**Kick-off: unattended greenhouse pipe-rail spraying vehicle**

Tomato and pepper growers lose staff hours, and expose people to spray, walking every row. They need a battery sprayer that runs on the heating pipes of one row, and a carriage that moves it along the concrete path to the next. We plan 40 sets a year.

**It must fit**
- Row pipes 51 mm in diameter at 550 mm centres. They lie on the concrete at the row's head, closed by a U-bend, about 1.9 m from the path's guide slot.
- Guide slot 15 mm wide, 30 mm deep.
- Fixed pump: up to 55 bar and 26 l/min, half-inch hose connection.

**Targets**
- Rows and path up to 120 m long.
- At least 60 m/min in the row and 12 m/min on the path.
- At least 20 bar at the nozzles at full flow.
- Both sides of a crop up to 2.7 m tall, with spray height set by hand. Crop wires hang at 4 m.
- Sprayer at most 850 mm wide. The docked pair at most 2.2 m along the path and 2.8 m across it, sensors included.
- 24 V, at most 900 W of drive motors in all, 6 hours a charge.
- 650 kg for both vehicles together.
- One person can bring home a dead sprayer and shift it sideways on the path, with no more than 250 N by hand.
- Each vehicle stops when it meets a person or a crate, in both directions.

**Environment:** wet floors, crop chemicals, daily wash-down, leaves on the pipes.

**Cost:** at most EUR 25,000 a set to make. Processes and suppliers are open.

The designer's answer:

**1. Feed the liquid, do not carry it**

One 120 m pass at 60 m/min and 26 l/min uses 52 l. A tank for ten rows would weigh over 500 kg, which the 650 kg limit rules out. So both vehicles trail hose.
- Six layers of fourteen turns on a 400 mm core hold 14 × 6 × 2π × 0.26 = 137 m.
- Each hose loses about 15 bar at full flow (3.4 m/s in a 12.7 mm bore), which leaves 55 − 30 = 25 bar.
- Blocked tips bring everything to 55 bar, so bought wetted parts are rated for 80. At 80 bar the wall of the 21.3 × 2 mm boom tube sees 8 × 17.3 / (2 × 2) = 35 MPa away from its ports; these and the boss welds have still to be pressure tested.

**2. The sprayer lays its own hose**

A row reel on the carriage would be simpler, but the sprayer would drag 47 kg of full hose: 47 × 9.81 × 0.4 = 184 N. Rolling takes another 262 × 9.81 × 0.02 = 51 N, even without the reel's weight. That leaves 5 N of the 240 N that a 370 W motor gives, and nothing for the ramp. With the reel on the sprayer the hose lies still.

**3. The supply reel goes over the dock**

The carriage is 1,900 mm long over its trip bars. A 720 mm reel beside the dock would take it past 2.2 m. A portal therefore carries the reel on a folded shelf, and the sprayer's own reel passes under the shelf's lip with 17 mm to spare. A sheave leads the supply hose out behind the cabinet.

**4. Rollers that pass the U-bend**

Flanges inside the pipes would hit the U-bend, so they run outside.
- A 202 mm flange on a 100 mm tread puts the tread 51 mm above the concrete, level with the pipe's top. There is no step to climb.
- Each flange has 6 mm of play to its pipe.
- Dock rails stand 75 mm high on flat bridges, which the flanges clear by 6 mm. Two 5° ramps let the sprayer down.
- Column, mast and batteries put about 1,810 N of the sprayer's 3,160 N on the front axle. If a twisted track puts that on one roller, the 25 mm axle sees 1,810 N × 97 mm / 1,534 mm³ = 114 MPa at its bearing. Fatigue there, under the set screw, and at the step to 20 mm has to be worked out.

**5. Two travel drives, one motor size**

| | Sprayer | Carriage |
|---|---|---|
| Worm box and chain | 15:1, 17 to 15 teeth | 60:1, 17 to 27 teeth |
| Speed | 71 m/min | 14.8 m/min |
| Rated force | 240 N | 63 Nm / 0.075 m = 840 N |
| Need | 63 N level; front axle up the ramp 63 + 158 − 77 (hose pull) = 144 N | 666 × 9.81 × 0.03 = 196 N |

Homeward the row reel takes 8 of the sprayer gearbox's 14 Nm, which leaves 6 × 15 / 17 / 0.05 = 106 N at the treads. The short ramp is therefore climbed on the motor's brief overload.

The carriage has power to spare, but one motor size for both serves the cost aim. The solid drive axle cannot steer and need not, because two 12 mm tips follow the slot. They stand 1,448 mm apart, so their 3 mm of total play moves the ramp ends by about 3 mm. A sensor on a long arm finds each row from 24 mm above its pipes, behind a rubber flap that wipes off leaves.

**6. Reels that need no speed control**

On pipes and path, each reel is geared to wind too fast and slips. The 8 Nm clutch and 57:19 chain give 24 Nm, a hose pull of 77 to 114 N. Slip heat peaks at 76 W on a full row reel, against the clutch's 80 W, and falls to 32 W on an empty one. The row reel shares the travel motor; the supply reel has its own 90 W motor. A freewheel lets the hose out. A reversing screw moves each guide 20 mm a turn, one hose width.

**7. Boom and mast**

Eight nozzle pairs at 375 mm pitch reach 3,000 mm on the dock and 24 mm less in the row. Their 80° fans meet 223 mm from the tips. The mast slides from −250 to +550 mm in a strut channel and is held by two knobs. With both loose it would fall, so a self-locking hand winch must carry its weight. A powered lift would add a drive for a seasonal setting.

**8. A dead sprayer**

The brake has a hand release and the 15:1 worm does not lock itself, so the sprayer can be pushed. For moving sideways, a lever swings four crosswise wheels down past centre and lifts the flanges 11 mm, less about 2 mm that the chassis gives. As the flanges leave the floor, the load, with 170 N of liquid in a full reel, is 3,330 N × 48 mm = 160 Nm, or 200 N at a grip 0.8 m out.

**9. Stopping**

- Hinged bars at both ends of the carriage give 52 mm; stopping needs about 35 mm.
- The sprayer needs about 1.2 m from full speed, too much for any bumper. Ultrasonic sensors look 2 m ahead, and a 40 mm nose bumper guards the creep at the row's end. Both stopping distances are estimates, to be measured in the wet.
- Stop buttons, trip switches and the bumper switch are the only feed of the contactor, brake and boom valve, so they work without the processor.

**10. Materials and processes for 40 sets**

No part repeats often enough for a mould or press tool.
- Carriage: S235 tube and plate, DC01 covers, powder coated. This is cheaper than stainless.
- Sprayer chassis and body, and wetted made parts: stainless 304, because spray falls on them daily. Mast and plant guard are coated steel and come off for recoating.
- Sheet parts: laser cut and folded. Tubes: sawn and jig drilled.
- Reel flanges: spun, 2 mm. Cores: rolled.
- Rail rollers: turned from cast PA6. Guide rollers: turned acetal.
- Both reels share drum, guide and swivel; both vehicles share control board and batteries.

**11. Bought parts, leads and hoses**

- Gearmotors, flanged bearing units, chains, clutches, swivels, valves, nozzles, sensors and controllers are bought.
- Each vehicle has two 12 V 100 Ah lithium iron phosphate batteries with built-in protection, a 50 A fuse on the plus terminal and 6 mm² power leads. The charger stops at 28 V, which leaves room for the current that braking feeds back. Leads to motors and sensors outside the cabinet and the column pass through sealed glands.
- The boom's feed hose hangs in a loop long enough for the mast's 800 mm.

**Assembly**
1. Weld and coat the carriage frame with dock and portal.
2. Fit the cabinet, shelf, gearmotor, drive axle, wheels and slot followers.
3. Add trip bars, sensing arm, end stop and hose anchor.
4. Build the supply reel aside, bolt it to the shelf, then fit sheave, electrics and cover.
5. Weld the sprayer chassis; fit column, mast, bumper, axles, motor and row reel.
6. Add lifting gear, batteries and panels.
7. Dock the sprayer, join the hoses, teach the dock sensor and test with water.

**Service**
- Idlers in slots take up the reel and axle chains; the carriage gearmotor slides to tighten its own.
- The axle chain's case opens from below, and the supply reel's chains are oiled through a capped window.
- Slot tips unscrew.

**Check against the brief**

Not yet in the model that follows: both winches, the hose's end fitting for the pump, the box round the carriage's chain, the sprayer's scanners and tail bumper, the carriage's contact edges and the cut in its steel. All of them hold up its release.
- 120 m rows and path: met, 137 m of hose each. The half-inch end fitting for the pump has still to be drawn.
- Speeds: met by calculation, 71 and 14.8 m/min.
- 20 bar at the nozzles: to be tested; estimate 25.
- 2.7 m crop: nozzle height met; coverage to be tested. Height set by hand: missed, as the mast can fall while it is set. The winch's seat on the column's 2 mm sheet, and a rope run clear of the mast's plate and arms, have to be worked out.
- 4 m wires: met, 3,593 mm at the highest setting.
- Sprayer width: met, 759 mm over the rocker screws.
- Docked size: met, 1,900 mm along and about 2,505 mm across the path, which leaves 300 and 295 mm for scanners and edges.
- 24 V and 900 W: met, 370 + 370 + 90 = 830 W.
- 6 hours: to be tested. Each vehicle may average 24 × 100 × 0.9 / 6 = 360 W.
- 650 kg: missed. The estimate is about 666 kg with dry hoses, of which batteries are 52 kg and hose packs 72 kg. Lead-acid batteries would cost less but add 76 kg. The carriage's steel must lose 16 kg and the weight of the parts still to be added, plus 35 kg if the buyer, still to be asked, counts the hoses' liquid.
- 250 N by hand: met by calculation at the lever, 200 N, and sideways, 3,330 × 0.03 = 100 N; not shown in the row, 63 + 141 − 77 = 127 N plus the gearbox's drag; missed on the ramp. A sprayer pushed home also turns the reel's clutch, so the ramp takes 221 + 141 − 77 = 285 N plus the gearbox's drag, and needs two people. A hand winch with a load brake must draw it up from the dock, geared to stay under 250 N once that drag is measured.
- Stopping on contact: missed in part. The sprayer's tail has no contact stop, and the ultrasonic sensors are not safety rated, so nobody may be in the row during spraying. The carriage's bars leave one front wheel to a toe guard, do not cover the hose anchor or, going forward, the outer 0.8 m of the sensing arm, and in reverse leave the ramps, nose and sensing arm to an ultrasonic sensor. Safety-rated scanners that see past the 1.2 m must guard both ends of the sprayer, tested in spray, in leaves and with the hose trailing through the rear one's view, with a tail bumper for the creep. Pressure-sensitive edges that give more than 35 mm after they switch must cover what the carriage's bars leave, carried clear of the rollers' flanges beside the ramps and of the anchor's swing; both add cost.
- Wet service, chemicals and leaves: to be tested. The carriage's chain enters the cabinet through an open floor slot, so it needs a box that keeps water off the control board. Homeward on a wet ramp the driven axle, with about 1,350 N on it, needs a friction coefficient of 144 / 1,350 = 0.11.
- EUR 25,000: not costed; quotes and labour have to be added up before release. Shared motors, reels and boards, coated steel and tool-free processes serve it.

design.py (build123d, millimetres) builds the pieces and their assembly, and ends with product, the parts list, where each made piece names the folder of its shop programs. Its other words: bodies: what moves as one, the first standing still; joins: how the copies of a body hold; joints: a tree, each at 0 in the pose drawn; stops: copies that meet at the end of a range; loops: pins that close a linkage; couples: gears, screws, belts and cables; followers: pushed along until they touch; rolls: how it runs on the floor; springs: their two ends; cables: drawn only; order: each copy with the way it comes from, and how far; show: about six seconds of the product at work; along: threaded on before the wire is fixed; digs: goes into the ground; yearly: how many are made in a year; spec: the ratings, loads, sizes and flows of such a product; drives: what moves each axis; tools: tool points with their payload. Part 1 of 6:

FILE: design.py
"""Greenhouse pipe-rail sprayer, docked on its slot-guided transfer carriage.

x runs along the crop row, y along the concrete path, z up; y = 0 is the middle of the dock.
"""
import math
from collections import defaultdict
from contextlib import contextmanager
from functools import cache

from build123d import *


# ---------------------------------------------------------------- stock and standard holes
SKIN, SHEET, DECK_T, PLATE, STRAP, FOOT_T, HANGER_T, PAD_T = 1.5, 2, 3, 4, 5, 6, 8, 10  # sheet and plate
TUBE, WIDE_TUBE, WALL, VENT = 40, 60, 3, 5
ARM_TUBE, ARM_WALL = 30, 2
SPACER_D, SPACER_HOLE = 18, 18.5  # sleeves that keep through bolts from crushing the tubes
CLEAR = {3: 3.4, 4: 4.5, 5: 5.5, 6: 6.6, 8: 9, 10: 11, 12: 13.5, 16: 17.5}
TAP_DRILL = {8: 6.8, 10: 8.5, 12: 10.2}
CLINCH_HOLE, SMALL_CLINCH_HOLE, STANDOFF_HOLE, GLAND_HOLE, BUTTON_HOLE, LEAD_HOLE = 8.7, 5.4, 4.2, 20.5, 22.5, 12
G14, G38, G_PITCH, G14_DRILL, G38_DRILL = 13.16, 16.66, 1.337, 11.8, 15.25  # ISO 228 pipe threads
SHAFT, JOURNAL = 25, 20
KEYS = {SHAFT: (8, 7, 4), JOURNAL: (6, 6, 3.5)}  # DIN 6885: width, height, depth in the shaft
SHORT_KEY, SHAFT_KEY, ROLLER_KEY = 22, 40, 45  # lengths
KEY_PLAY, CUT_PLAY, TIGHT = 0.05, 0.3, 0.08  # a key in its hub, D10; in a laser-cut hole; on the diameter of what is pressed in
BEARING_BOLTS, BEARING_FLANGE, BEARING_HEIGHT, SHAFT_HOLE = 99, 14, 36, 40  # UCFT205 oval flange unit, for M10 bolts
PIN_D, PIN_SHOULDER, PIN_HOLE = 11, 6, 11.3  # DIN 923 M8 shoulder screw
SENSOR_D, SENSOR_L, SENSOR_NUT = 18, 80, 4  # M18 x 1 barrel
SONAR_HOLE, SONAR_OUT = 18.5, 8  # an ultrasonic sensor's hole, and how far its face stands out of the wall
CIRCLIP_GROOVE, CIRCLIP_SLOT, CIRCLIP_T, CIRCLIP_B, CIRCLIP_LUG, CIRCLIP_GAP = 19, 1.3, 1.2, 2.6, 4, 3.6  # DIN 471 for the 20 journal
HOSE, PIPE = 20, 21.3  # half-inch hose and pipe
PIPE_WALL, FITTING_THREAD, FERRULE, ELBOW_RISE, ELBOW_REACH = 3, 11, 58, 40, 50
NIPPLE_HEX, NIPPLE_NOSE, UNION_NUT = 7, 18, (8, 24)  # heights above the port; BS 5200 cone and swivel nut

# ---------------------------------------------------------------- carriage frame and dock
BASE_LEFT, BASE_RIGHT, BASE_FRONT, BASE_REAR, BASE_Z = -330, 970, -505, 895, 135
BASE_TOP, BASE_MID = BASE_Z + TUBE, BASE_Z + TUBE / 2
DOCK_HALF = 405
STRUT_X = (BASE_LEFT + TUBE / 2, 525, BASE_RIGHT - TUBE / 2)
STRUT_Y = (DOCK_HALF + WIDE_TUBE, BASE_REAR - TUBE)
RAIL_D, RAIL_WALL, RAIL_Y = 51, 3.2, 275  # 51 mm heating pipe at 550 centres
RAIL_TOP = 75
RAIL_Z = RAIL_TOP - RAIL_D / 2
BRIDGE_Z, BRIDGE_W, BRIDGE_Y, RAIL_PAD, TIE_W = 8, 80, (250, 400), 30, 50  # the rollers' flanges pass 6 over the bridges
BRIDGE_TOP = BRIDGE_Z + PAD_T
RAIL_X = (-280, BASE_RIGHT - HANGER_T)
RAIL_HANGER_X, RAIL_HANGER_IN, RAIL_HANGER_TOP = (-200, 400, RAIL_X[1] - BRIDGE_W / 2), 345, 60
RAMP_L, RAMP_W, RAMP_IN, RAMP_SLOPE = 320, 80, 220, 5
BEAM_BOLTS = (-270, 495)  # two blanked fixing points on the near beam
FRONT_WHEEL_D, FRONT_WHEEL_HUB, FRONT_WHEEL_Y, FRONT_WHEEL_X = 100, 45, -448, (-275, 855)
TOE_X, TOE_Z, TOE_SHOE, TOE_SCREW = (-315, 60), 50, (-245, 15), (-265, 105)  # the shoe comes down ahead of the wheel
STOP_Y, STOP_Z, DOCK_SENSOR_Y = -100, 112, -170
DOCK_SENSOR_GAP = 30  # to the docked sprayer's striker, beyond the sensor's blind zone
DRIVE_WHEEL_D, DRIVE_WHEEL_W, DRIVE_Y, DRIVE_CHAIN_X = 150, 50, 700, 775
DRIVE_WHEEL_X, DRIVE_AXLE_X = (-250, 890), (BASE_LEFT, BASE_RIGHT)
CARRIAGE_TAKE_UP, SPRAYER_TAKE_UP = (-4, 20), 3  # in the slots under the gearmotors: the carriage's take up two pitches of its chain
HANGER_W, HANGER_DROP = 130, 35

# slot followers
SLOT_X, FOLLOWER_BOLTS, FOLLOWER_PLATE = -22, (-89, -46, 56), (-110, 80)
SLEEVE_D, SLEEVE_WALL, SLEEVE_Z = 32, 3.2, (120, 330)
FOLLOWER_RANGE, FOLLOWER_TOP, FOLLOWER_PIN = (-20, 25), 520, 6  # 0: the tip stands on the floor; it drops 20 into the slot
TIP_D, TIP_FOOT, TIP_L, TIP_STUD, TOMMY_D, TOMMY_Z = 12, 35, 23, 20, 8, -20  # for a floor slot 15 wide and 30 deep
FOLLOWER_SET_OFF = HANGER_T + SLEEVE_D / 2

# trip bars: each stands 60 ahead of all that is fixed
TRIP_D, TRIP_X, TRIP_HINGE, TRIP_BAR, TRIP_NOSE = 16, (-215, 1235), (-670, 160), (-70, -126), 18
TRIP_SWING, TRIP_STOP_R, TRIP_PLUNGER = 22, 45, (-29, 65)  # the bar gives 52 mm, the carriage stops in about 35
TRIP_CAM, TRIP_CAM_R, TRIP_SHELF, TRIP_SHELF_Y = 147, 164, 95, (50, 115)
OUTRIGGER_X, TRIP_BOLTS, TRIP_FLANGE_Z = (62, 921), ((42, -48), (76, -74)), (-91, -34)
SWITCH_W, SWITCH_Z, SWITCH_BOLTS = 57, (159, 282), (187, 247)
TRIP_SPRING, TRIP_SPRING_X, TRIP_HOOKS = (14, 2, 36, 100), -20, ((15, 50), (135, -4))  # outside, wire, coils, free length: 60 N
REAR_TRIP_SHIFT, REAR_TRIP_X = 1024, (64, 1344)  # the rear one is the front one turned round, with a shorter bar

# sensing arm and hose anchor
ARM_X, ARM_SCREWS, ARM_SLEEVE, ARM_SLEEVE_X = (700, 1935), (885, 940), 35, (1845, 2060)
ARM_SIDE_SCREWS, ARM_SIDE_SCREW_L = (730, 950), 16  # they press the arm into the corner of its bore
ROW_SENSOR, ROW_SENSOR_X, ROW_SENSOR_BOLTS = (120, 60, 60), 2000, 70  # it passes 24 over the rows' pipes
FLAP, FLAP_X, FLAP_SCREWS, FLAP_STRIP = (70, 3, 115), -30, 30, 30
ANCHOR_X, ANCHOR_TOP, ANCHOR_KNEE, ANCHOR_SLANT, ANCHOR_FOOT, ANCHOR_BEND = -428, 520, 315, 40, 115, 50
ANCHOR_SWING, ANCHOR_HEAD, ANCHOR_STOP_Z, ANCHOR_STOP_X = 20, (36, 34), 32, (-20, 42)  # its elbow follows the hose guide, 138 to each side

# ---------------------------------------------------------------- portal and cabinet
PORTAL_TOP, BEAM_X, POST_X = 1275, (25, 915), (70, 895)
POST_Y = DOCK_HALF + TUBE / 2
REAR_POST_X, REAR_POST_TOP = (35, 950), 1490
SHELF_X, SHELF_DEPTH, SHELF_BOLT_Z = (25, 600), 48, 1250
SHELF_WINDOW = (80, 545), (150, 350)
SHELF_BOLTS, CORNER_BOLT_X, CABINET_BOLT_X = (100, 335, 565), 52, 745
KNEE_BOLTS_Z, KNEE_BOLTS_Y, KNEE_Z = (1102, 1189), (-360, -280), (1070, 1225)
CABINET_X, CABINET_TOP, CABINET_RETURN = (45, 940), 1545, 35
CABINET_Y = (DOCK_HALF + TUBE, 860)  # depth
CABINET_Z = BASE_TOP + PLATE
CABINET_BOLTS = ((150, BASE_REAR - 17), (830, BASE_REAR - 17), (STRUT_X[1], 520))
CABINET_SILL, COVER_Z, COVER_GASKET_T, COVER_GASKET_SET = 50, (CABINET_Z + 21, CABINET_TOP - 8), 6, 4  # the foam is squeezed from 6 to 4
COVER_ROWS, COVER_COLUMNS, COVER_EDGE, COVER_LIFT = 5, 6, (20, 33), 14  # screws; they stand so far inside the cabinet's outline
COVER_Y, ROOF_LIP, ROOF_GAP = CABINET_Y[1] + COVER_GASKET_SET, 20, 4
CABINET_BATTERY, CABINET_PLATE, CABINET_PANEL = (290, 650), (578, 1120), (660, 1430)
CABINET_GLANDS, SIDE_GLAND, TRIP_GLAND, SIDE_SONAR_AT = ((130, 1320), (200, 1320)), (520, 480), (800, 480), (700, 420)
VENTS_Z, VENT_HOOD = (520, 1380), (350, 120, 25)
BEACON_AT, LINK_AT = (837, 560), (908, 945)
SHEAVE_D, SHEAVE_ROOT, SHEAVE_AT, KEEPER_R = 180, 140, (110, 985, 1625), 99  # the supply hose slopes from it over the rear trip bar
SHEAVE_ARM_Y, SHEAVE_ARM_BOLTS = (460, 895), (500, 800)

# ---------------------------------------------------------------- hose reels: z along the shaft, the drive on +z
REEL_R, CORE_R, REEL_HALF, REEL_RIM, HUB_FACE, HUB_D, HUB_PCD, DISH_R = 360, 200, 143, 165, 100, 130, 90, 150
RIM_R, HUB_HOLE, HOSE_TURNS, HOSE_LAYERS = 335, 34, 14, 6
PACK_R = CORE_R + HOSE_LAYERS * HOSE
SUPPORT = 172  # inner faces of the two supports
SUPPORT_OUT, BEARING_SEAT = SUPPORT + PLATE, SUPPORT - PAD_T
PAD, TORQUE_ARM, TORQUE_BUFFER = (130, 80), (30, -28), 20
SPROCKET_L, REEL_CHAIN_Z = 22, 185
WIND_CHAIN_Z = REEL_CHAIN_Z + SPROCKET_L
SCREW_KEY_Z = WIND_CHAIN_Z + 7
REEL_SHAFT_Z, REEL_KEY_Z, REEL_BORE_TO, OUTLET_Z = (-180, 228), 204, -35, -50
OUTLET_D, OUTLET_L, OUTLET_SEAT, OUTLET_HOLE = 50, 36, 20, 12
NECK_RUN, NECK_RISE, NECK_BEND, CORE_WINDOW, CORE_SEAM = 90, 80, 45, (140, 50), 225
FLANGE_KEY_HOLE, CORE_KEY_HOLE = 12, 8  # a straight key reaches the bearings' set screws through them
REEL_SPACER, REEL_FLOAT = (32, 3), 0.5  # tube and wall; the play at each end
SCREW_D, SCREW_LEAD, GUIDE_TRAVEL, GUIDE_W, NUT_W, NUT_BOLTS = 30, 20, 130, 30, 60, 21
GUIDE_ROD_D, GUIDE_ROD_AT, GUIDE_ROLLERS, GUIDE_ROLLER_D, GUIDE_SPACER = 16, 60, (122, 188), 36, 12
SLIDER_D, SLIDER_SPIGOT, BUSH_D = 32, 24, 23
GUIDE_GAP = sum(GUIDE_ROLLERS) / 2
SIDE_ROLLER_D, SIDE_ROLLER_X, SIDE_ROLLER_Y, SIDE_ROLLER_Z = 26, (101, 209), -38, 25  # 24 apart, so that the hose never touches the cheeks
IDLER_ALONG, IDLER_TRAVEL, IDLER_LIFT, IDLER_SLOT = 285, 40, 8, 8.5  # chain idlers
AXLE_IDLER_ALONG, AXLE_IDLER_TRAVEL = 175, 45  # takes up more than a pitch of the axle chain

# overhead supply reel
SUPPLY_AT, SUPPLY_YAW = (288, -150, 1705), 15
SUPPLY_WIND, SUPPLY_DRIVE, SUPPLY_GUIDE, SUPPLY_GUIDE_Z = 98, 84, 225, -105  # ways from the reel to screw and motor; the guide's way and place
SUPPLY_FLOOR = PORTAL_TOP + PLATE - SUPPLY_AT[2]
SIDE_HALF, SIDE_POST_L, SIDE_POSTS = 130, 55, ((-108, -340), (-108, 135), (105, 535), (-25, 565))
SIDE_OUT = SUPPORT_OUT + SIDE_POST_L
SIDE_LAP, LAP_SCREWS, LAP_SCREW_Z = 35, (-80, 120), 214
OILING_AT, OILING_SCREWS, OILING_WINDOW, OILING_CAP = (-30, 25), 105, (70, 30), (125, 44)
FOOT_HALF, FOOT_Z, FOOT_LIP = 200, (-205, SIDE_OUT), 32
HOOD_BOTTOM, HOOD_WAIST, HOOD_TOP, HOOD_HALF, HOOD_TOP_HALF, HOOD_MOUTH, HOOD_BACK = 400, (460, 530), 600, 145, 95, 118, 490
HOOD_TAB, HOOD_SCREWS, HOOD_SCREW_Z, HOOD_FRONT_SCREW = 40, 100, 148, 495
STAND_FOOT, STAND_BAR = 185, 40
FOOT_BOLTS = ((90, 140), (-90, 140), (150, -140), (-150, -140))
WINDER_D, WINDER_L, WINDER_PCD, WINDER_PILOT = 72, 210, 80, 50
WINDER_LEAD, COVER_LEAD = (15, 560), (60, -370)

# ---------------------------------------------------------------- sprayer chassis
DECK_X, DECK_HALF, DECK_CORNER, DECK_Z, SKIRT = (-295, 1110), 370, 125, 285, 100
UNDER_DECK = DECK_Z - DECK_T
SILL_X, SILL_Y, CROSS_X = (-230, 1075), 180, (-210, 620)
RIB_X, RIB_SNIPE = (30, CROSS_X[1] - (TUBE - FOOT_T) / 2), 8  # behind the lifting lever's swing, and in line with the front cross tube's wall
# The flanges run outside the pipes, so they straddle the U-bend that closes each row; all that hangs between them stays 8 or more above the treads
TREAD_D, ROLLER_IN, ROLLER_FLANGE, ROLLER_L = 100, 254, 27.5, 80  # 6 of play to each pipe, for the gauge and the welds of laid rails
FLANGE_D = TREAD_D + 2 * RAIL_D  # on its flanges, the treads are level with the U-bends, which lie on the concrete
AXLE_Z = RAIL_TOP + TREAD_D / 2
FRONT_AXLE_X, AXLE_CHAIN_Y, END_THREAD = 880, 15, 26
GEARBOX, GEARBOX_FOOT, GEARBOX_BOLTS, GEARBOX_CHAIN, WORM_OFFSET = (100, 122, 78), 50, (70, 60), 55, 40  # a worm box with 40 between its shafts
MOTOR_D, MOTOR_L, BRAKE_L = 100, 175, 50
RELEASE_X, RELEASE_L, RELEASE_GRIP, RELEASE_STROKE = -260, 210, (14, 26), 30  # the hand release of the sprayer's brake
GEARBOX_Y = AXLE_CHAIN_Y + GEARBOX_CHAIN
STRIKER_X, STRIKER_HALF, STRIKER_Z, STRIKER_BOLTS = -280, 200, 92, (-255, 120)
RAIL_SENSOR_X, RAIL_SENSOR_Z, RAIL_GAP = 800, 128, 14  # behind the front roller, which is on the pipe first
PULSE_Z, BRACKET_W, BRACKET_LEG, BRACKET_FOOT = 204, 40, 38, 26
STAR_R, STAR_T, STAR_LOBES, STAR_GAP, HUB_WALL = 40, 12, 5, 2, 10
CASE_R, CASE_DROP, CASE_Y, CASE_SLOT, CASE_FOOT, AXLE_SLOT = 48, 37, (-5, 25), (-125, 25), 36, 17  # the case round the axle chain
PINION_X, PINION_Y, PINION_TOP, PINION_FOOT = (-133, 46), (-83, 29), 100, 28  # its cover above the deck
DECK_GLAND, DECK_HOSE, FILTER_AT = (885, -70), (420, -222), (1065, -222)
NOSE_SONAR_AT, TAIL_SONAR_AT, TAIL_BUTTON_AT = (170, 215), (60, 325), (-180, 212)

# lifting wheels
ROCKER_X, ROCKER_D, ROCKER_HALF, ROCKER_PIN, ROCKER_SHOULDER, ROCKER_BUSH = (190, 660), 30, 358.5, 16, 10, 18
LIFT_WHEEL_D, LIFT_WHEEL_Y, LIFT_DROP, LIFT_RAISED, LIFT_SWING = 80, 185, 73, 80, 88  # lowered, they stand 8 degrees past centre
CRANK_R, CRANK_Y, LEVER_L, LEVER_W, LEVER_Y, LEVER_LEAN = 70, -60, 860, 40, 300, 30
LEVER_BOLTS, LEVER_WAIST = (55, 115), 350  # from the rocker's axis

# nose bumper and plant guard
BUMPER_D, BUMPER_Y, BUMPER_Z, BUMPER_X, BUMPER_BEND, HORN_L, HORN_LEAN, BUMPER_TRAVEL = 16, 55, 165, (872, 1490), 35, 165, 11, 40
BUMPER_GUIDE_X, BUMPER_TAB, COLLAR_D, COLLAR_L, REBOUND_BORE, REBOUND_L, BUMPER_SPRING = (950, 1085), 85, 28, 12, 15.5, 15, (22, 2, 18, 150)
CAM_D, CAM_LAND, CAM_ANGLE, CAM_L, CAM_SCREW = 20, 12, 30, 57, 45  # the cam that opens the bumper's switch
GUARD_Y, GUARD_TIP, GUARD_TOP, GUARD_LOW, GUARD_BAR, GUARD_ROOT, GUARD_HEEL = 62, 1455, 678, 335, 28, 1170, 578  # the bumper, fully pressed, is still ahead of it
GUARD_BOLT_Y, GUARD_BOLT_Z, RUNG_D, RUNG_Z = 95, (600, 655), 12, (375, 660)

# ---------------------------------------------------------------- sprayer body
ROW_AT, ROW_WIND, ROW_GUIDE = (45, 0, 850), -61, 63
BODY_X, BODY_HALF, BODY_TOP, BODY_CORNER, BODY_IN = (-245, 850), 250, 900, 18, 178
FRAME_X, FRAME_FLANGE_X, FRAME_OUT, FRAME_NOTCH = (-241, 335), (-218, 335), 246, -130
FRAME_BOLTS_X, FRAME_BOLT_Y = (-140, 60, 290), 222
HUMP_X, HUMP_TOP_X, HUMP_TOP, PANEL_SCREWS_X, PANEL_SCREW_Y = (-66, 156), (-20, 110), 960, (-92, 182), 215
PANEL_FOOT_X, PANEL_FOOT_SCREWS, PANEL_FOOT_Y = (470, 840), (540, 770), 228
LID_X, LID_SCREWS_X = (490, 844), (530, 800)
STIFFENER_X, STIFFENER_SCREWS, STIFFENER_W = 500, (315, 590, 865), 30
TAIL_TOP, TAIL_FEET = 435, ((-173, -110), (-173, 110))
BATTERY, BATTERY_POST, SPRAYER_BATTERY_X, STRAP_BOLT = (171, 330, 220), 130, 630, 194  # two 12 V 100 Ah blocks
COLUMN_X, COLUMN_HALF, COLUMN_CORNER, COLUMN_RETURN, COLUMN_TOP = (852, 1020), 220, 24, 160, 1850
COLUMN_Z = DECK_Z + HANGER_T
COLUMN_BOLTS = [(x, y) for x in (890, 985) for y in (-125, 125)]
PANEL_HALF, APRON_TOP, DRIP_EDGE, SEAL_W, GASKET_T, GASKET_SET = 192, 905, 12, 30, 3, 2  # the foam is squeezed from 3 to 2
APRON_Z, PANEL_Z, APRON_ROWS, PANEL_ROWS = (COLUMN_Z, APRON_TOP), (APRON_TOP, COLUMN_TOP - SHEET), 4, 6
COLUMN_PLATE_Z, COLUMN_PANEL_Z, COLUMN_GLANDS = 1270, 1720, ((-BATTERY_POST, 640), (60, 640), (130, 640))
COLUMN_STUD = (945, 1580)  # for an earthing lead

# valve box
VALVE_X, VALVE_Y, VALVE_Z = (COLUMN_X[1], 1168), (-247, -107), (712, 1000)
VALVE_MID, VALVE_BACK_Y = sum(VALVE_Y) / 2, -168
VALVE_LIP, VALVE_BOLTS, VALVE_GLAND_Z = 32, ((VALVE_BACK_Y, 865), (VALVE_BACK_Y, 905)), 950
VALVE_IN, VALVE_OUT = FILTER_AT, (1125, -162)  # the inlet stands plumb over the filter
VALVE_SCREWS = ((VALVE_IN[0], VALVE_OUT[1]), (VALVE_OUT[0], VALVE_IN[1]))
FILTER_H, FILTER_NECK, FILTER_FOOT = 225, (29, 70), DECK_Z - 20
GROMMET_HOLE, GROMMET_BORE, GROMMET_D, GROMMET_LIP = 35, 28, 42, 2.2  # the filter slides in it, so that its straight hose can be fitted and can shorten

# mast and boom
CHANNEL, CHANNEL_WALL, CHANNEL_MOUTH, CHANNEL_LIP, CHANNEL_Z = (21, 41), 2.5, 22, 7, (360, 1845)  # 41 x 21 strut channel, BS 6946, with its lips turned in
MAST_RANGE, CLAMP_BAR, CLAMP_BAR_Z, KNOB_Z, STOP_HEAD = (-250, 550), 34, (705, 1260), (730, 1235), 16
MAST_STOPS_Z = (CLAMP_BAR_Z[0] + MAST_RANGE[0] - STOP_HEAD / 2, CLAMP_BAR_Z[1] + MAST_RANGE[1] + STOP_HEAD / 2)
MAST_X, MAST_Z, MAST_ARMS_Z, MAST_PLATE_Z = 1210, (650, 2895), (672, 1755, 2872), (645, 1780)
MAST_PLATE_X, MAST_PLATE_W, MAST_PLATE_T = COLUMN_X[1] + CHANNEL[0], 40, 15
BOOM_X, BOOM_Z, BOOM_WALL, FEED_Z = 1325, (350, 3040), 2, 1630
NOZZLE_PITCH = 375
NOZZLE_Z = [NOZZLE_PITCH * (k + 1) for k in range(8)]
BOSS_D, BOSS_L, BOSS_THREAD, BOOM_PORT = 30, 54, 12, 10
CLAMP, CLAMP_BOLTS, CLAMP_SEAT = (19, 50, 30), 33, 4  # DIN 3015 pipe clamp
CLAMP_PLATE_X = BOOM_X - CLAMP[0] - HANGER_T

# ---------------------------------------------------------------- electrics, the same in both vehicles
CONTROL_PLATE, BUFFER_H = (310, 400), 20
BUFFERS = [(x, y) for x in (-50, 50) for y in (-175, 175)]
BOARD, BOARD_T, BOARD_AT, STANDOFF_H = (200, 110), 1.6, (0, 90), 13
BOARD_HOLES = [(x, y) for x in (-94, 0, 94) for y in (-49, 49)]
POLE, PLUG_H = 5.08, 26
PLUGS = {"screen": (4, -76, 44), "keys": (3, -52, 44), "stop": (3, -33, 44), "trip": (3, -14, 44), "link": (4, 20, 44), "out b": (2, 48, 44), "out a": (2, 72, 44),
         "drive": (4, -77, -44), "supply": (3, -54, -44), "winder": (2, -32, -44), "coil": (2, -15, -44), "brake": (2, 72, 10), "back off": (2, -80, 12),
         "sensor 1": (3, 20, -44), "sensor 2": (3, 46, -44), "sensor 3": (3, 72, -44), "sensor 4": (3, -80, -8)}  # poles, x, y
CONTROLLER, CONTROLLER_AT, CONTROLLER_BOLTS = (150, 100, 40), (-70, -80), (138, 80)
CONTACTOR, CONTACTOR_AT, CONTACTOR_BOLTS = (56, 50, 60), (75, -50), 72
FUSE, FUSE_REACH, TERMINAL_H = (22, 22, 30), 35, 12
SCREEN, SCREEN_CUT, SCREEN_BOLTS = (220, 165, 8), (192, 138), (208, 120)  # 7 inch touch panel
BUTTONS = {"Stop button": (-70, -145), "Start button": (0, -145), "Key switch": (70, -145)}
ISOLATOR_AT, SOCKET_AT, DEVICE_HOLE, DEVICE_BOLTS, DEVICE_DEPTH = (-70, -720), (70, -720), 42, 56, 45
LINK, LINK_BOLTS, BEACON_BOLTS = (40, 90, 22), 64, 44


class Chain:
    """A roller chain round two sprockets: the first at the origin, the second on +x, where a chain of a whole number of links puts it."""

    SIZES = {"06B": (9.525, 6.35, 5.3, 8.2, 12), "08B": (12.7, 8.51, 7.2, 11.8, 15)}  # ISO 606: pitch, roller, tooth width, plate height, width

    def __init__(self, size, first, second, links, slack=0.5):  # the centres stand so much closer than a taut chain would have them; it is drawn straight
        self.size, self.teeth, self.links = size, (first, second), links
        self.pitch = self.SIZES[size][0]
        self.radii = [self.pitch / 2 / math.sin(math.pi / n) for n in self.teeth]
        self.span = links * self.pitch / 2
        for _ in range(30):
            self.lean = math.degrees(math.asin((self.radii[0] - self.radii[1]) / self.span))
            self.wrap = second * (0.5 - self.lean / 180)
            self.run = (links - self.wrap - first * (0.5 + self.lean / 180)) / 2
            self.span = (self.run * self.pitch - slack) / math.cos(math.radians(self.lean))
        self.stride = self.pitch - slack / self.run

    def point(self, s, out=0):
        """The place s pitches along the chain from the top of the first sprocket, out beyond the pitch line."""
        top, far = 90 - self.lean, Vector(self.span, 0)
        a, b = (r + out for r in self.radii)
        if s < self.run:
            return polar(a, top) + polar(s * self.stride, -self.lean)
        if s < self.run + self.wrap:
            return far + polar(b, top - (s - self.run) * 360 / self.teeth[1])
        if s < 2 * self.run + self.wrap:
            return far + polar(b, -top) - polar((s - self.run - self.wrap) * self.stride, self.lean)
        return polar(a, -top - (s - 2 * self.run - self.wrap) * 360 / self.teeth[0])

    def start(self, turn):
        """Where the first roller lies when a tooth gap of the first sprocket points at turn degrees."""
        return (90 - self.lean - turn) * self.teeth[0] / 360 % 1

    def driven(self, turn, near):
        """The angle of that tooth gap of the second sprocket which lies nearest to near."""
        step = 360 / self.teeth[1]
        gap = 90 - self.lean - (self.start(turn) - self.run) * step
        return gap + step * round((near - gap) / step)

    def idler(self, side, pressed=0, along=IDLER_ALONG):
        """Where a roller stands that touches the run on that side of the x axis, or is pressed into it."""
        place = polar(self.radii[0] + self.SIZES[self.size][3] / 2 + GUIDE_ROLLER_D / 2 - pressed, 90 - self.lean) + polar(along, -self.lean)
        return Vector(place.X, side * place.Y)


def polar(r, angle):
    return Vector(r, 0).rotate(Axis.Z, angle)


# Chain drives. Their lengths place the motors, the reversing screws and the rear axle.
IDLER_SLACK = 1.5  # what the idlers take up of the first three when they are new
WIND_CHAIN, ROW_CHAIN, SUPPLY_CHAIN = Chain("06B", 19, 19, 122, IDLER_SLACK), Chain("06B", 57, 19, 150, IDLER_SLACK), Chain("06B", 57, 19, 142, IDLER_SLACK)
AXLE_CHAIN, DRIVE_CHAIN = Chain("08B", 17, 15, 64), Chain("08B", 17, 27, 50)
MOTOR_Z = DECK_Z + GEARBOX_FOOT
ROW_DRIVE = -180 + math.degrees(math.asin((ROW_AT[2] - MOTOR_Z) / ROW_CHAIN.span))
MOTOR_X = ROW_AT[0] - polar(ROW_CHAIN.span, ROW_DRIVE).X
AXLE_WAY = -math.degrees(math.asin((MOTOR_Z - AXLE_Z) / AXLE_CHAIN.span))
REAR_AXLE_X = MOTOR_X - polar(AXLE_CHAIN.span, AXLE_WAY).X
DRIVE_MOTOR_Z = CABINET_Z + GEARBOX_FOOT
DRIVE_WAY = -180 + math.degrees(math.asin((DRIVE_MOTOR_Z - DRIVE_WHEEL_D / 2) / DRIVE_CHAIN.span))
DRIVE_MOTOR_Y = DRIVE_Y - polar(DRIVE_CHAIN.span, DRIVE_WAY).X

UP, DOWN, LEFT, RIGHT, FRONT, BACK = (0, 0, 1), (0, 0, -1), (-1, 0, 0), (1, 0, 0), (0, -1, 0), (0, 1, 0)
ORIGIN, CENTRE = (0, 0, 0), [(0, 0)]
FAR = 3500  # further than any piece reaches
ON_BASE = (Align.CENTER, Align.CENTER, Align.MIN)
BELOW = (Align.CENTER, Align.CENTER, Align.MAX)


def at(point, z=UP, x=None):
    """A place at point whose z axis points along z."""
    z = Vector(z)
    return Location(Plane(point, x_dir=x or (RIGHT if abs(z.X) < 0.5 else z.cross(Vector(DOWN))), z_dir=z))


def spot(place, *point):
    return (place * Pos(Vector(*point))).position


def way(place, *direction):
    return spot(place, *direction) - place.position


ROW_REEL = at(ROW_AT, BACK, LEFT)
SUPPLY_REEL = Pos(SUPPLY_AT) * Rot(0, 0, SUPPLY_YAW) * at((0, 0, 0), LEFT, FRONT)
ROW_SCREW, SUPPLY_SCREW, WINDER_AT = polar(WIND_CHAIN.span, ROW_WIND), polar(WIND_CHAIN.span, SUPPLY_WIND), polar(SUPPLY_CHAIN.span, SUPPLY_DRIVE)
# Each reel's two idlers, the drive chain's on its slack run: chain, its way from the reel, side
IDLERS = {"row": ((ROW_CHAIN, ROW_DRIVE, -1), (WIND_CHAIN, ROW_WIND, 1)), "supply": ((SUPPLY_CHAIN, SUPPLY_DRIVE, -1), (WIND_CHAIN, SUPPLY_WIND, 1))}


# ---------------------------------------------------------------- features that many pieces share
def bend_radius(t):
    return math.ceil(2.5 * t) / 2


def setback(t):
    """From the outside of a square bend to where the flat begins."""
    return bend_radius(t) + t


def folded(plane, t, *corners):
    """The section of a sheet t thick that follows the corners; the metal lies to their left."""
    line = [Vector(c) for c in corners]
    ways = [(b - a).normalized() for a, b in zip(line, line[1:])]
    lefts = [Vector(-w.Y, w.X) for w in (ways[0], *ways, ways[-1])]
    other = [p + (a + b) * (t / (1 + a.dot(b))) for p, a, b in zip(line, lefts, lefts[1:])]
    with BuildSketch(plane, mode=Mode.PRIVATE) as section:
        Polygon(*line, *other[::-1], align=None)
        for p, q, a, b in zip(line[1:], other[1:], ways, ways[1:]):
            outer, inner = (p, q) if a.cross(b).Z > 0 else (q, p)
            fillet(section.vertices().sort_by_distance(inner)[0], bend_radius(t))
            fillet(section.vertices().sort_by_distance(outer)[0], bend_radius(t) + t)
    return section.sketch


def outline(plane, *corners, r=0):
    """A polygon with its corners rounded by r; a third number on a corner is its own radius."""
    points = [Vector(*tuple(c)[:2]) for c in corners]
    if sum(a.cross(b).Z for a, b in zip(points, points[1:] + points[:1])) < 0:
        points, corners = points[::-1], corners[::-1]
    with BuildSketch(plane, mode=Mode.PRIVATE) as shape:
        Polygon(*points, align=None)
        for p, c in zip(points, corners):
            if radius := c[2] if isinstance(c, tuple) and len(c) > 2 else r:
                fillet(shape.vertices().sort_by_distance(p)[0], radius)
    return shape.sketch


def oblong(plane, us, vs, r=0):
    return outline(plane, (us[0], vs[0]), (us[1], vs[0]), (us[1], vs[1]), (us[0], vs[1]), r=r)


def octagon(xs, half, corner):
    return [(xs[0], corner - half), (xs[0] + corner, -half), (xs[1] - corner, -half), (xs[1], corner - half),
            (xs[1], half - corner), (xs[1] - corner, half), (xs[0] + corner, half), (xs[0], half - corner)]


def box_section(plane, w=TUBE, h=TUBE, wall=WALL):
    with BuildSketch(plane, mode=Mode.PRIVATE) as section:
        RectangleRounded(w, h, 1.5 * wall)
        RectangleRounded(w - 2 * wall, h - 2 * wall, 0.5 * wall, mode=Mode.SUBTRACT)
    return section.sketch


def ring(plane, d, bore=0):
    with BuildSketch(plane, mode=Mode.PRIVATE) as section:
        Circle(d / 2)
        if bore:
            Circle(bore / 2, mode=Mode.SUBTRACT)
    return section.sketch


def hexagon(z, across):
    with BuildSketch(Plane.XY.offset(z), mode=Mode.PRIVATE) as section:
        RegularPolygon(across / 2, 6, major_radius=False)
    return section.sketch


def flat(z=0):
    return Plane.XY.offset(z)


def across(x=0):
    """The plane of y and z at x; it extrudes toward +x."""
    return Plane.YZ.offset(x)


def facing(y=0):
    """The plane of x and z at y; it extrudes toward -y."""
    return Plane.XZ.offset(-y)


def holes(plane, d, points, depth=FAR):
    """Holes at the points of a plane: right through, or depth to each side of it."""
    with Locations(*[plane.location * Pos(*p) for p in points]):
        Hole(d / 2, depth)


def slots(plane, d, points, play, turn=0):
    """Holes in which a bolt can move by play to each side."""
    with BuildSketch(plane, mode=Mode.PRIVATE) as cuts:
        with Locations(*points):
            SlotCenterToCenter(2 * play, d, turn)
    extrude(cuts.sketch, 2 * PLATE, both=True, mode=Mode.SUBTRACT)


def sleeved_holes(face, d, points):
    """For bolts through a tube: wide in the wall at face, where the sleeve goes in."""
    holes(face, CLEAR[d], points)
    holes(face, SPACER_HOLE, points, 2 * WALL)


def blind_hole(place, *steps, point=140):
    """A drilled hole down the place's -z: (diameter, depth) of each step, the last with the drill's point."""
    corners, top = [(0, 0)], 0
    for d, depth in steps:
        corners += [(d / 2, -top), (d / 2, -depth)]
        top = depth
    with BuildPart(mode=Mode.PRIVATE) as hole:
        revolve(outline(Plane.XZ, *corners, (0, -top - steps[-1][0] / 2 * math.tan(math.radians(90 - point / 2)))), Axis.Z)
    add(hole.part.moved(place), mode=Mode.SUBTRACT)


def keyseat(d, z, length):
    """A round-ended keyseat on the +x side of a shaft along z."""
    width, _, depth = KEYS[d]
    with BuildSketch(Plane((d / 2 - depth, 0, z), x_dir=UP, z_dir=RIGHT), mode=Mode.PRIVATE) as seat:
        SlotOverall(length, width)
    extrude(seat.sketch, depth + 1, mode=Mode.SUBTRACT)


def keyway_floor(d):
    return d / 2 + KEYS[d][1] - KEYS[d][2] + 0.3


def keyed_bore(d, length, play=0):
    half = (KEYS[d][0] + max(play, KEY_PLAY)) / 2
    holes(flat(), d + play, [(0, 0)])
    extrude(oblong(flat(), (0, keyway_floor(d)), (-half, half)), length, both=True, mode=Mode.SUBTRACT)


def pair(spacing, upright=False, centre=(0, 0)):
    return [(centre[0] + (0 if upright else s), centre[1] + (s if upright else 0)) for s in (-spacing / 2, spacing / 2)]


def grid(size, centre=(0, 0)):
    return [(centre[0] + u, centre[1] + v) for u in (-size[0] / 2, size[0] / 2) for v in (-size[1] / 2, size[1] / 2)]


def bearing_holes(plane):
    """In a reel support: shaft, bearing bolts."""
    holes(plane, SHAFT_HOLE, [(0, 0)], 2 * PLATE)
    holes(plane, CLEAR[10], pair(BEARING_BOLTS), 2 * PLATE)


def guide_holes(plane, screw, guide):
    """In a reel support: the reversing screw's bush and the guide rod's screw."""
    holes(plane, BUSH_D, [screw], 2 * PLATE)
    holes(plane, CLEAR[8], [screw + polar(GUIDE_ROD_AT, guide)], 2 * PLATE)


def idler_slots(plane, reel):
    """In a reel support: the square necks of the idlers' bolts slide in them."""
    for chain, turn, side in IDLERS[reel]:
        out, pressed = (chain.idler(side, by).rotate(Axis.Z, turn) for by in (-IDLER_SLOT / 2, IDLER_TRAVEL + IDLER_SLOT / 2))
        half = (pressed - out).normalized().cross(Vector(UP)) * (IDLER_SLOT / 2)
        extrude(outline(plane, out - half, pressed - half, pressed + half, out + half), 2 * PLATE, both=True, mode=Mode.SUBTRACT)


def panel_cutouts(plane):
    """Touch screen, buttons, main switch and charging socket, about the middle of the screen."""
    extrude(oblong(plane, (-SCREEN_CUT[0] / 2, SCREEN_CUT[0] / 2), (-SCREEN_CUT[1] / 2, SCREEN_CUT[1] / 2), 2), 2 * SKIN, both=True, mode=Mode.SUBTRACT)
    holes(plane, BUTTON_HOLE, BUTTONS.values(), 2 * SKIN)
    holes(plane, DEVICE_HOLE, [ISOLATOR_AT, SOCKET_AT], 2 * SKIN)
    holes(plane, CLEAR[4], grid(SCREEN_BOLTS) + pair(DEVICE_BOLTS, True, ISOLATOR_AT) + pair(DEVICE_BOLTS, True, SOCKET_AT), 2 * SKIN)


def bent_tube(corners, radius, d, bore=0):
    """Rod or tube along the corners, bent at one radius."""
    with BuildLine(mode=Mode.PRIVATE) as path:
        FilletPolyline(*corners, radius=radius)
    sweep(ring(Plane(corners[0], z_dir=Vector(corners[1]) - Vector(corners[0])), d, bore), path.line)


# ================================================================ carriage frame
@cache
def make_front_tube():
    """Its open right end takes the sensing arm."""
    with BuildPart() as tube:
        extrude(box_section(across(BASE_LEFT)), BASE_RIGHT - BASE_LEFT)
        holes(facing(), SPACER_HOLE, [(SLOT_X + x, 0) for x in FOLLOWER_BOLTS])
        holes(flat(TUBE / 2), CLEAR[8], [(x, 0) for x in ARM_SCREWS], 2 * WALL)
        holes(facing(-TUBE / 2), CLEAR[8], [(x, 0) for x in ARM_SIDE_SCREWS], 2 * WALL)
    return tube.part


@cache
def make_near_beam():
    with BuildPart() as beam:
        extrude(box_section(across(BASE_LEFT), WIDE_TUBE), BASE_RIGHT - BASE_LEFT)
        sleeved_holes(facing(-WIDE_TUBE / 2), 10, [(SLOT_X + x, 0) for x in FOLLOWER_BOLTS])
        holes(flat(TUBE / 2), CLEAR[8], [(x, 0) for x in BEAM_BOLTS], 2 * WALL)
    return beam.part


@cache
def make_far_beam():
    with BuildPart() as beam:
        extrude(box_section(across(BASE_LEFT), WIDE_TUBE), BASE_RIGHT - BASE_LEFT)
    return beam.part


@cache
def make_rear_tube():
    with BuildPart() as tube:
        extrude(box_section(across(BASE_LEFT)), BASE_RIGHT - BASE_LEFT)
        sleeved_holes(facing(TUBE / 2), 10, [(SLOT_X - x, 0) for x in FOLLOWER_BOLTS])
        sleeved_holes(flat(TUBE / 2), 8, [(x, y - BASE_REAR + TUBE / 2) for x, y in CABINET_BOLTS[:2]])
    return tube.part


@cache
def make_end_tube():
    """Carries the two bushes of the hose anchor."""
    with BuildPart() as tube:
        extrude(box_section(facing()), DOCK_HALF, both=True)
        holes(across(), BUSH_D, CENTRE)
    return tube.part


@cache
def make_strut():
    """The hole takes a cabinet bolt, and vents the tube for welding."""
    with BuildPart() as strut:
        extrude(box_section(facing()), STRUT_Y[0] - STRUT_Y[1])
        sleeved_holes(flat(TUBE / 2), 8, [(0, CABINET_BOLTS[2][1] - STRUT_Y[0])])
    return strut.part


@cache
def make_dock_rail():
    with BuildPart() as rail:
        extrude(ring(across(), RAIL_D, RAIL_D - 2 * RAIL_WALL), RAIL_X[1] - RAIL_X[0])
    return rail.part


@cache
def make_rail_hanger():
    """Comes down from the beam, outside the rollers' flanges; its waist leaves a spanner room at the front wheels."""
    beam, waist = DOCK_HALF + WIDE_TUBE, DOCK_HALF + 26
    with BuildPart() as hanger:
        extrude(outline(across(), (RAIL_HANGER_IN, BRIDGE_TOP), (BRIDGE_Y[1], BRIDGE_TOP), (waist, 32, 15), (waist, 68, 20), (beam, 105, 20), (beam, BASE_Z), (DOCK_HALF, BASE_Z),
                        (DOCK_HALF - 10, BASE_Z - 15, 10), (DOCK_HALF - 10, RAIL_HANGER_TOP, 15), (RAIL_HANGER_IN, RAIL_HANGER_TOP - 10, 8)), HANGER_T / 2, both=True)
    return hanger.part


@cache
def make_rail_bridge():
    """Flat bar: it reaches from a hanger to the rail, under the rollers' flanges.."""
    with BuildPart() as bridge:
        extrude(oblong(facing(BRIDGE_Y[1]), (-BRIDGE_W / 2, BRIDGE_W / 2), (-PAD_T / 2, PAD_T / 2)), BRIDGE_Y[1] - BRIDGE_Y[0])
    return bridge.part


@cache
def make_rail_pad():
    """Between bridge and rail."""
    with BuildPart() as pad:
        block((RAIL_PAD, RAIL_PAD, RAIL_TOP - RAIL_D - BRIDGE_TOP))
    return pad.part


@cache
def make_ramp_hanger():
    """The rail and its last bridge butt on one face, the ramp on the other."""
    with BuildPart() as hanger:
        extrude(oblong(across(), (RAMP_IN, RAMP_IN + RAMP_W), (BRIDGE_Z, RAIL_TOP - 1), 3), HANGER_T / 2, both=True)
    return hanger.part


@cache
def make_ramp():
    """Lets the treads down until the rollers' flanges stand on the concrete."""
    depth, slope = RAIL_TOP - BRIDGE_Z - 3, math.tan(math.radians(RAMP_SLOPE))
    with BuildPart() as ramp:
        extrude(folded(across(), PLATE, (RAMP_W / 2, -depth), (RAMP_W / 2, 0), (-RAMP_W / 2, 0), (-RAMP_W / 2, -depth)), RAMP_L)
        extrude(outline(facing(), (0, -setback(PLATE)), ((depth - setback(PLATE)) * slope, -depth), (RAMP_L, RAMP_L * slope - depth, 5), (RAMP_L, -depth), (0, -depth - 1)), RAMP_W, both=True, mode=Mode.SUBTRACT)
    return ramp.part


@cache
def make_gauge_tie():
    with BuildPart() as tie:
        extrude(oblong(flat(), (-TIE_W / 2, TIE_W / 2), (-BRIDGE_Y[0], BRIDGE_Y[0])), -PLATE)
    return tie.part


@cache
def make_wheel_cheek():
    top = BASE_Z - FRONT_WHEEL_D / 2
    with BuildPart() as cheek:
        extrude(outline(across(), (-42, top), (-20, -20, 15), (20, -20, 15), (38, top)), FOOT_T)
        holes(across(), 12.5, [(0, 0)])
    return cheek.part


@cache
def make_toe_guard():
    with BuildPart() as guard:
        extrude(outline(facing(), (TOE_X[0], BASE_Z), (TOE_X[0], TOE_Z, 8), (TOE_X[0] + 10, TOE_SHOE[1], 8), (*TOE_SHOE, 8), (TOE_SHOE[0] + 10, TOE_Z, 8),
                        (TOE_X[1], TOE_Z, 8), (TOE_X[1], BASE_Z)), -PLATE)
        holes(facing(), CLEAR[6], [TOE_SCREW])
    return guard.part


@cache
def make_stop_plate():
    """Carries the sprayer's end stop and the dock sensor."""
    with BuildPart() as plate:
        extrude(oblong(across(), (DOCK_SENSOR_Y - 30, STOP_Y + 30), (-26, BASE_TOP - 8 - STOP_Z), 6), HANGER_T)
        holes(across(), 21, [(STOP_Y, 0)])
        holes(across(), SENSOR_D, [(DOCK_SENSOR_Y, 0)])
    return plate.part


def axle_hanger(height):
    """The axle comes up through the slot with its bearings on it."""
    with BuildPart() as hanger:
        extrude(oblong(flat(), (-HANGER_W / 2, HANGER_W / 2), (-HANGER_DROP, height), 8), PAD_T)
        extrude(outline(flat(), (-16, -HANGER_DROP - 1), (16, -HANGER_DROP - 1), (16, 16, 15), (-16, 16, 15)), PAD_T, mode=Mode.SUBTRACT)
        holes(flat(), 10, pair(BEARING_BOLTS))
    return hanger.part


@cache
def make_drive_hanger():
    return axle_hanger(BASE_TOP - 8 - DRIVE_WHEEL_D / 2)


DRIVE_KEYS = (*DRIVE_WHEEL_X, DRIVE_CHAIN_X + 10)


@cache
def make_drive_axle():
    with BuildPart() as axle:
        extrude(ring(flat(DRIVE_AXLE_X[0]), SHAFT), DRIVE_AXLE_X[1] - DRIVE_AXLE_X[0])
        for x in DRIVE_KEYS:
            keyseat(SHAFT, x, SHAFT_KEY)
    return axle.part


# ---------------------------------------------------------------- slot followers
@cache
def make_follower_plate():
    with BuildPart() as plate:
        extrude(oblong(facing(), FOLLOWER_PLATE, (-25, 25), 6), HANGER_T)
        holes(facing(), CLEAR[10], [(x, 0) for x in FOLLOWER_BOLTS])
    return plate.part


@cache
def make_follower_sleeve():
    with BuildPart() as sleeve:
        extrude(ring(flat(), SLEEVE_D, SLEEVE_D - 2 * SLEEVE_WALL), SLEEVE_Z[1] - SLEEVE_Z[0])
    return sleeve.part


FOLLOWER_FOOT, FOLLOWER_PIN_Z = SLEEVE_Z[0] - FOLLOWER_RANGE[1], SLEEVE_Z[1] + FOLLOWER_PIN / 2 - FOLLOWER_RANGE[0]


@cache
def make_follower_rod():
    with BuildPart() as rod:
        extrude(ring(flat(), SHAFT), FOLLOWER_TOP - FOLLOWER_FOOT)
        blind_hole(at((0, 0, 0), DOWN), (12, TIP_STUD + 4), (TAP_DRILL[12], TIP_STUD + 12))
        holes(across(), FOLLOWER_PIN, [(0, FOLLOWER_PIN_Z - FOLLOWER_FOOT)])
    return rod.part


TIP_SHOULDER, TIP_END, RELIEF_R = TIP_L - FOLLOWER_FOOT, -FOLLOWER_FOOT, 1
TIP_PROFILE = [(0, TIP_STUD), (4.8, TIP_STUD), (6, TIP_STUD - 1.2), (6, 4), (4.6, 4, RELIEF_R), (4.6, 0, RELIEF_R), (TIP_FOOT / 2 - 1, 0), (TIP_FOOT / 2, -1), (TIP_FOOT / 2, TIP_SHOULDER + 12),
               (TIP_D / 2, TIP_SHOULDER), (TIP_D / 2, TIP_END + 2), (TIP_D / 2 - 2, TIP_END), (0, TIP_END)]


@cache
def make_slot_tip():
    """The wear piece that runs in the floor slot; a tommy bar tightens it."""
    with BuildPart() as tip:
        revolve(outline(Plane.XZ, *TIP_PROFILE), Axis.Z)
        holes(across(), TOMMY_D, [(0, TOMMY_Z)])
    return tip.part


# ---------------------------------------------------------------- trip bars: the origins lie on the hinge line
OUTRIGGER_ROOT = BASE_FRONT - TRIP_HINGE[0]


def outrigger_outline(*top):
    return outline(across(), (OUTRIGGER_ROOT, -20), (OUTRIGGER_ROOT, 10), *top, (-TRIP_NOSE, 14, 12), (-TRIP_NOSE, -20, 15))


@cache
def make_switch_outrigger():
    front, back = TRIP_PLUNGER[1] - 25, TRIP_PLUNGER[1] + 25
    with BuildPart() as outrigger:
        extrude(outrigger_outline((back, 14, 25), (back, SWITCH_Z[1], 8), (front, SWITCH_Z[1], 8), (front, 14, 25)), HANGER_T)
        holes(across(), 8, CENTRE)
        holes(across(), 6, TRIP_HOOKS[1:])
        holes(across(), 5, [(TRIP_PLUNGER[1], z) for z in SWITCH_BOLTS])
    return outrigger.part


@cache
def make_stop_outrigger():
    with BuildPart() as outrigger:
        extrude(outrigger_outline(), HANGER_T)
        holes(across(), 8, [(0, 0), (TRIP_STOP_R, 0)])
    return outrigger.part


LUG_BACK = TRIP_BAR[0] + STRAP / 2

@cache
def make_cam_hanger():
    """Carries the cam on its upper flange and the bar on its lower."""
    edge, under = LUG_BACK + setback(STRAP), TRIP_SHELF - setback(STRAP)
    (front, back), (low, high) = TRIP_SHELF_Y, TRIP_FLANGE_Z
    with BuildPart() as hanger:
        extrude(outline(across(), (edge, low), (edge + 28, low, 10), (26, -10, 20), (back, under - 28, 15), (back, under), (front, under), (3, 64, 12), (-TRIP_NOSE, 6, 20), (edge, high)), STRAP)
        extrude(folded(facing(back), STRAP, (STRAP, under - 1), (STRAP, TRIP_SHELF), (-42, TRIP_SHELF)), back - front)
        extrude(folded(flat(low), STRAP, (0, edge + 1), (0, LUG_BACK), (100, LUG_BACK)), high - low)
        holes(across(), PIN_HOLE, CENTRE, 2 * STRAP)
        holes(across(), 6, TRIP_HOOKS[:1], 2 * STRAP)
        holes(facing(LUG_BACK), CLEAR[10], TRIP_BOLTS, 2 * STRAP)
    return hanger.part


@cache
def make_trip_cam():
    """Its flat opens the switch in the first 2 degrees."""
    front, back = TRIP_SHELF_Y
    crest = polar(TRIP_CAM_R, math.degrees(math.asin(TRIP_CAM / TRIP_CAM_R)))
    end = crest.rotate(Axis.Z, -TRIP_SWING)
    with BuildPart() as cam:
        with BuildSketch(across()):
            with BuildLine():
                Polyline(end, (end.X, TRIP_SHELF + 6), (back, TRIP_SHELF), (front, TRIP_SHELF), (front, TRIP_CAM), crest)
                RadiusArc(crest, end, TRIP_CAM_R)
            make_face()
        extrude(amount=STRAP / 2, both=True)
    return cam.part


@cache
def make_stop_hanger():
    """The curved slot ends the bar's swing."""
    bar = TRIP_BAR
    with BuildPart() as hanger:
        extrude(outline(across(), (bar[0] - 23, bar[1] - 14, 12), (bar[0] + 13, bar[1] - 14, 12), (10, -36, 20), (64, -36, 12), (64, 20, 12), (-10, 20, 15)), STRAP)
        holes(across(), PIN_HOLE, CENTRE)
        holes(across(), TRIP_D + 0.4, [bar])
        with BuildSketch(across()):
            SlotArc(Edge.make_circle(TRIP_STOP_R, start_angle=-TRIP_SWING, end_angle=0), PIN_HOLE)
        extrude(amount=STRAP, mode=Mode.SUBTRACT)
    return hanger.part


@cache
def make_trip_lug():
    low, top = TRIP_BAR[1] + TRIP_D / 2, TRIP_FLANGE_Z[1] + 2
    with BuildPart() as lug:
        extrude(outline(facing(), (24, low), (108, low), (100, top - 36, 10), (55, top, 10), (24, top, 10)), STRAP)
        holes(facing(), CLEAR[10], TRIP_BOLTS)
    return lug.part


def trip_bar(ends):
    with BuildPart() as bar:
        extrude(ring(across(ends[0]), TRIP_D), ends[1] - ends[0])
    return bar.part


@cache
def make_trip_bar():
    return trip_bar(TRIP_X)


@cache
def make_rear_trip_bar():
    return trip_bar(REAR_TRIP_X)


TRIP_PULL = Vector(0, *TRIP_HOOKS[1]) - Vector(0, *TRIP_HOOKS[0])
TRIP_SPRING_L = TRIP_PULL.length - 6  # between its two M6 screws


@cache
def make_trip_spring():
    """Holds the bar forward against its stop."""
    outer, wire = TRIP_SPRING[:2]
    with BuildPart() as spring:
        extrude(ring(flat(), outer, outer - 2 * wire), TRIP_SPRING_L)
    return spring.part


# ---------------------------------------------------------------- sensing arm and hose anchor
@cache
def make_sensor_arm():
    with BuildPart() as arm:
        extrude(box_section(across(ARM_X[0] - ROW_SENSOR_X), ARM_TUBE, ARM_TUBE, ARM_WALL), ARM_X[1] - ARM_X[0])
    return arm.part


@cache
def make_arm_sleeve():
    with BuildPart() as sleeve:
        extrude(box_section(across(ARM_SLEEVE_X[0] - ROW_SENSOR_X), ARM_SLEEVE, ARM_SLEEVE, ARM_WALL), ARM_SLEEVE_X[1] - ARM_SLEEVE_X[0])
        holes(flat(), CLEAR[6], pair(ROW_SENSOR_BOLTS))
        holes(flat(ARM_SLEEVE / 2), CLEAR[10], pair(ROW_SENSOR_BOLTS), 2 * ARM_WALL)
    return sleeve.part


FLAP_HOLES = pair(FLAP_SCREWS, False, (FLAP_X, -FLAP_STRIP / 2))


def flap_blank(t, height):
    """Origin in the row sensor's top, on the face that it lies against."""
    with BuildPart() as blank:
        extrude(oblong(facing(), (FLAP_X - FLAP[0] / 2, FLAP_X + FLAP[0] / 2), (-height, 0), 3), t)
        holes(facing(), CLEAR[6], FLAP_HOLES)
    return blank.part


@cache
def make_sensor_flap():
    """Rubber: it wipes the leaves off each pipe ahead of the row sensor, and bends away under it."""
    return flap_blank(FLAP[1], FLAP[2])


@cache
def make_flap_strip():
    return flap_blank(SHEET, FLAP_STRIP)


ANCHOR_SHOULDER = BASE_LEFT - 1  # on the flange of its bush
ANCHOR_ROOT = ANCHOR_SHOULDER - ANCHOR_HEAD[1] / 2
ANCHOR_OUT = ANCHOR_X - ANCHOR_ROOT
ANCHOR_PATH = [(0, 0, ANCHOR_FOOT), (0, 0, ANCHOR_KNEE + ANCHOR_OUT / math.tan(math.radians(ANCHOR_SLANT))), (ANCHOR_OUT, 0, ANCHOR_KNEE), (ANCHOR_OUT, 0, ANCHOR_TOP)]
PIPE_THREAD = 13


@cache
def make_anchor_pipe():
    """Brings the liquid up to the row hose and takes its pull. G3/8 in both ends."""
    with BuildPart() as pipe:
        bent_tube(ANCHOR_PATH, ANCHOR_BEND, PIPE, PIPE - 2 * PIPE_WALL)
        for end in (ANCHOR_PATH[0], ANCHOR_PATH[-1]):
            holes(flat(end[2]), G38, [end[:2]], PIPE_THREAD)
    return pipe.part


ANCHOR_CLIP = TUBE + 3  # from the shoulder: both bushes' flanges, and 1 of play for the tube's tolerance and its coat
ANCHOR_END = ANCHOR_CLIP + CIRCLIP_SLOT + 3
ANCHOR_PIVOT_PROFILE = [(0, -ANCHOR_HEAD[1]), (ANCHOR_HEAD[0] / 2 - 1, -ANCHOR_HEAD[1]), (ANCHOR_HEAD[0] / 2, 1 - ANCHOR_HEAD[1]), (ANCHOR_HEAD[0] / 2, 0), (JOURNAL / 2, 0),
                        (JOURNAL / 2, ANCHOR_END - 1), (JOURNAL / 2 - 1, ANCHOR_END), (0, ANCHOR_END)]


@cache
def make_anchor_pivot():
    """The anchor pipe is welded through its head, and rocks on it toward wherever the hose guide stands.."""
    with BuildPart() as pivot:
        revolve(outline(Plane.XZ, *ANCHOR_PIVOT_PROFILE), Axis.Z)
        extrude(ring(flat(ANCHOR_CLIP), JOURNAL + 1, CIRCLIP_GROOVE), CIRCLIP_SLOT, mode=Mode.SUBTRACT)
        holes(across(), PIPE + 0.2, [(0, -ANCHOR_HEAD[1] / 2)])
    return pivot.part


@cache
def make_anchor_plate():
    """Welded round the pipe."""
    swing = math.radians(ANCHOR_SWING)
    half = (ANCHOR_STOP_Z * math.cos(swing) - TUBE / 2) / math.sin(swing)
    with BuildPart() as plate:
        extrude(oblong(flat(), ANCHOR_STOP_X, (-half, half), 6), STRAP)
        holes(flat(), PIPE + 0.4, CENTRE)
    return plate.part


# ================================================================ portal and cabinet
POST_H = PORTAL_TOP - TUBE - BASE_TOP


@cache
def make_left_post():
    with BuildPart() as post:
        extrude(box_section(flat(), WIDE_TUBE), POST_H)
        sleeved_holes(facing(TUBE / 2), 10, [(0, z - BASE_TOP) for z in KNEE_BOLTS_Z])
    return post.part


@cache
def make_right_post():
    with BuildPart() as post:
        extrude(box_section(flat()), POST_H)
        holes(facing(TUBE / 2), VENT, [(0, TUBE)], 2 * WALL)
    return post.part


@cache
def make_rear_post():
    with BuildPart() as post:
        extrude(box_section(flat()), REAR_POST_TOP - BASE_TOP)
    return post.part


BEAM_Z = PORTAL_TOP - TUBE / 2


@cache
def make_front_beam():
    with BuildPart() as beam:
        extrude(box_section(across(BEAM_X[0])), BEAM_X[1] - BEAM_X[0])
        sleeved_holes(facing(TUBE / 2), 10, [(x, SHELF_BOLT_Z - BEAM_Z) for x in SHELF_BOLTS])
        sleeved_holes(facing(TUBE / 2), 8, [(CORNER_BOLT_X, SHELF_BOLT_Z - BEAM_Z)])
    return beam.part


@cache
def make_rear_beam():
    with BuildPart() as beam:
        extrude(box_section(across(REAR_POST_X[0] + TUBE / 2)), REAR_POST_X[1] - REAR_POST_X[0] - TUBE)
        sleeved_holes(facing(TUBE / 2), 10, [(x, SHELF_BOLT_Z - BEAM_Z) for x in (*SHELF_BOLTS, CABINET_BOLT_X)])
    return beam.part


@cache
def make_shelf():
    """Bridges the dock and carries the supply reel."""
    edge, low, bolt = setback(PLATE), -SHELF_DEPTH, SHELF_BOLT_Z - PORTAL_TOP
    with BuildPart() as shelf:
        extrude(folded(across(SHELF_X[0] + edge), PLATE, (DOCK_HALF, low), (DOCK_HALF, 0), (-DOCK_HALF, 0), (-DOCK_HALF, low)), SHELF_X[1] - SHELF_X[0] - 2 * edge)
        extrude(folded(facing(), PLATE, (SHELF_X[1], low), (SHELF_X[1], 0), (SHELF_X[0], 0), (SHELF_X[0], low)), DOCK_HALF - edge, both=True)
        extrude(oblong(flat(), *SHELF_WINDOW, 30), -PLATE, mode=Mode.SUBTRACT)
        holes(facing(), CLEAR[10], [(x, bolt) for x in SHELF_BOLTS])
        holes(facing(-DOCK_HALF), CLEAR[8], [(CORNER_BOLT_X, bolt)], 2 * PLATE)
        holes(across(SHELF_X[0]), CLEAR[8], [(y, bolt) for y in KNEE_BOLTS_Y], 2 * PLATE)
        holes(flat(), CLEAR[10], [tuple(spot(SUPPLY_REEL, x, 0, z))[:2] for x, z in FOOT_BOLTS])
    return shelf.part
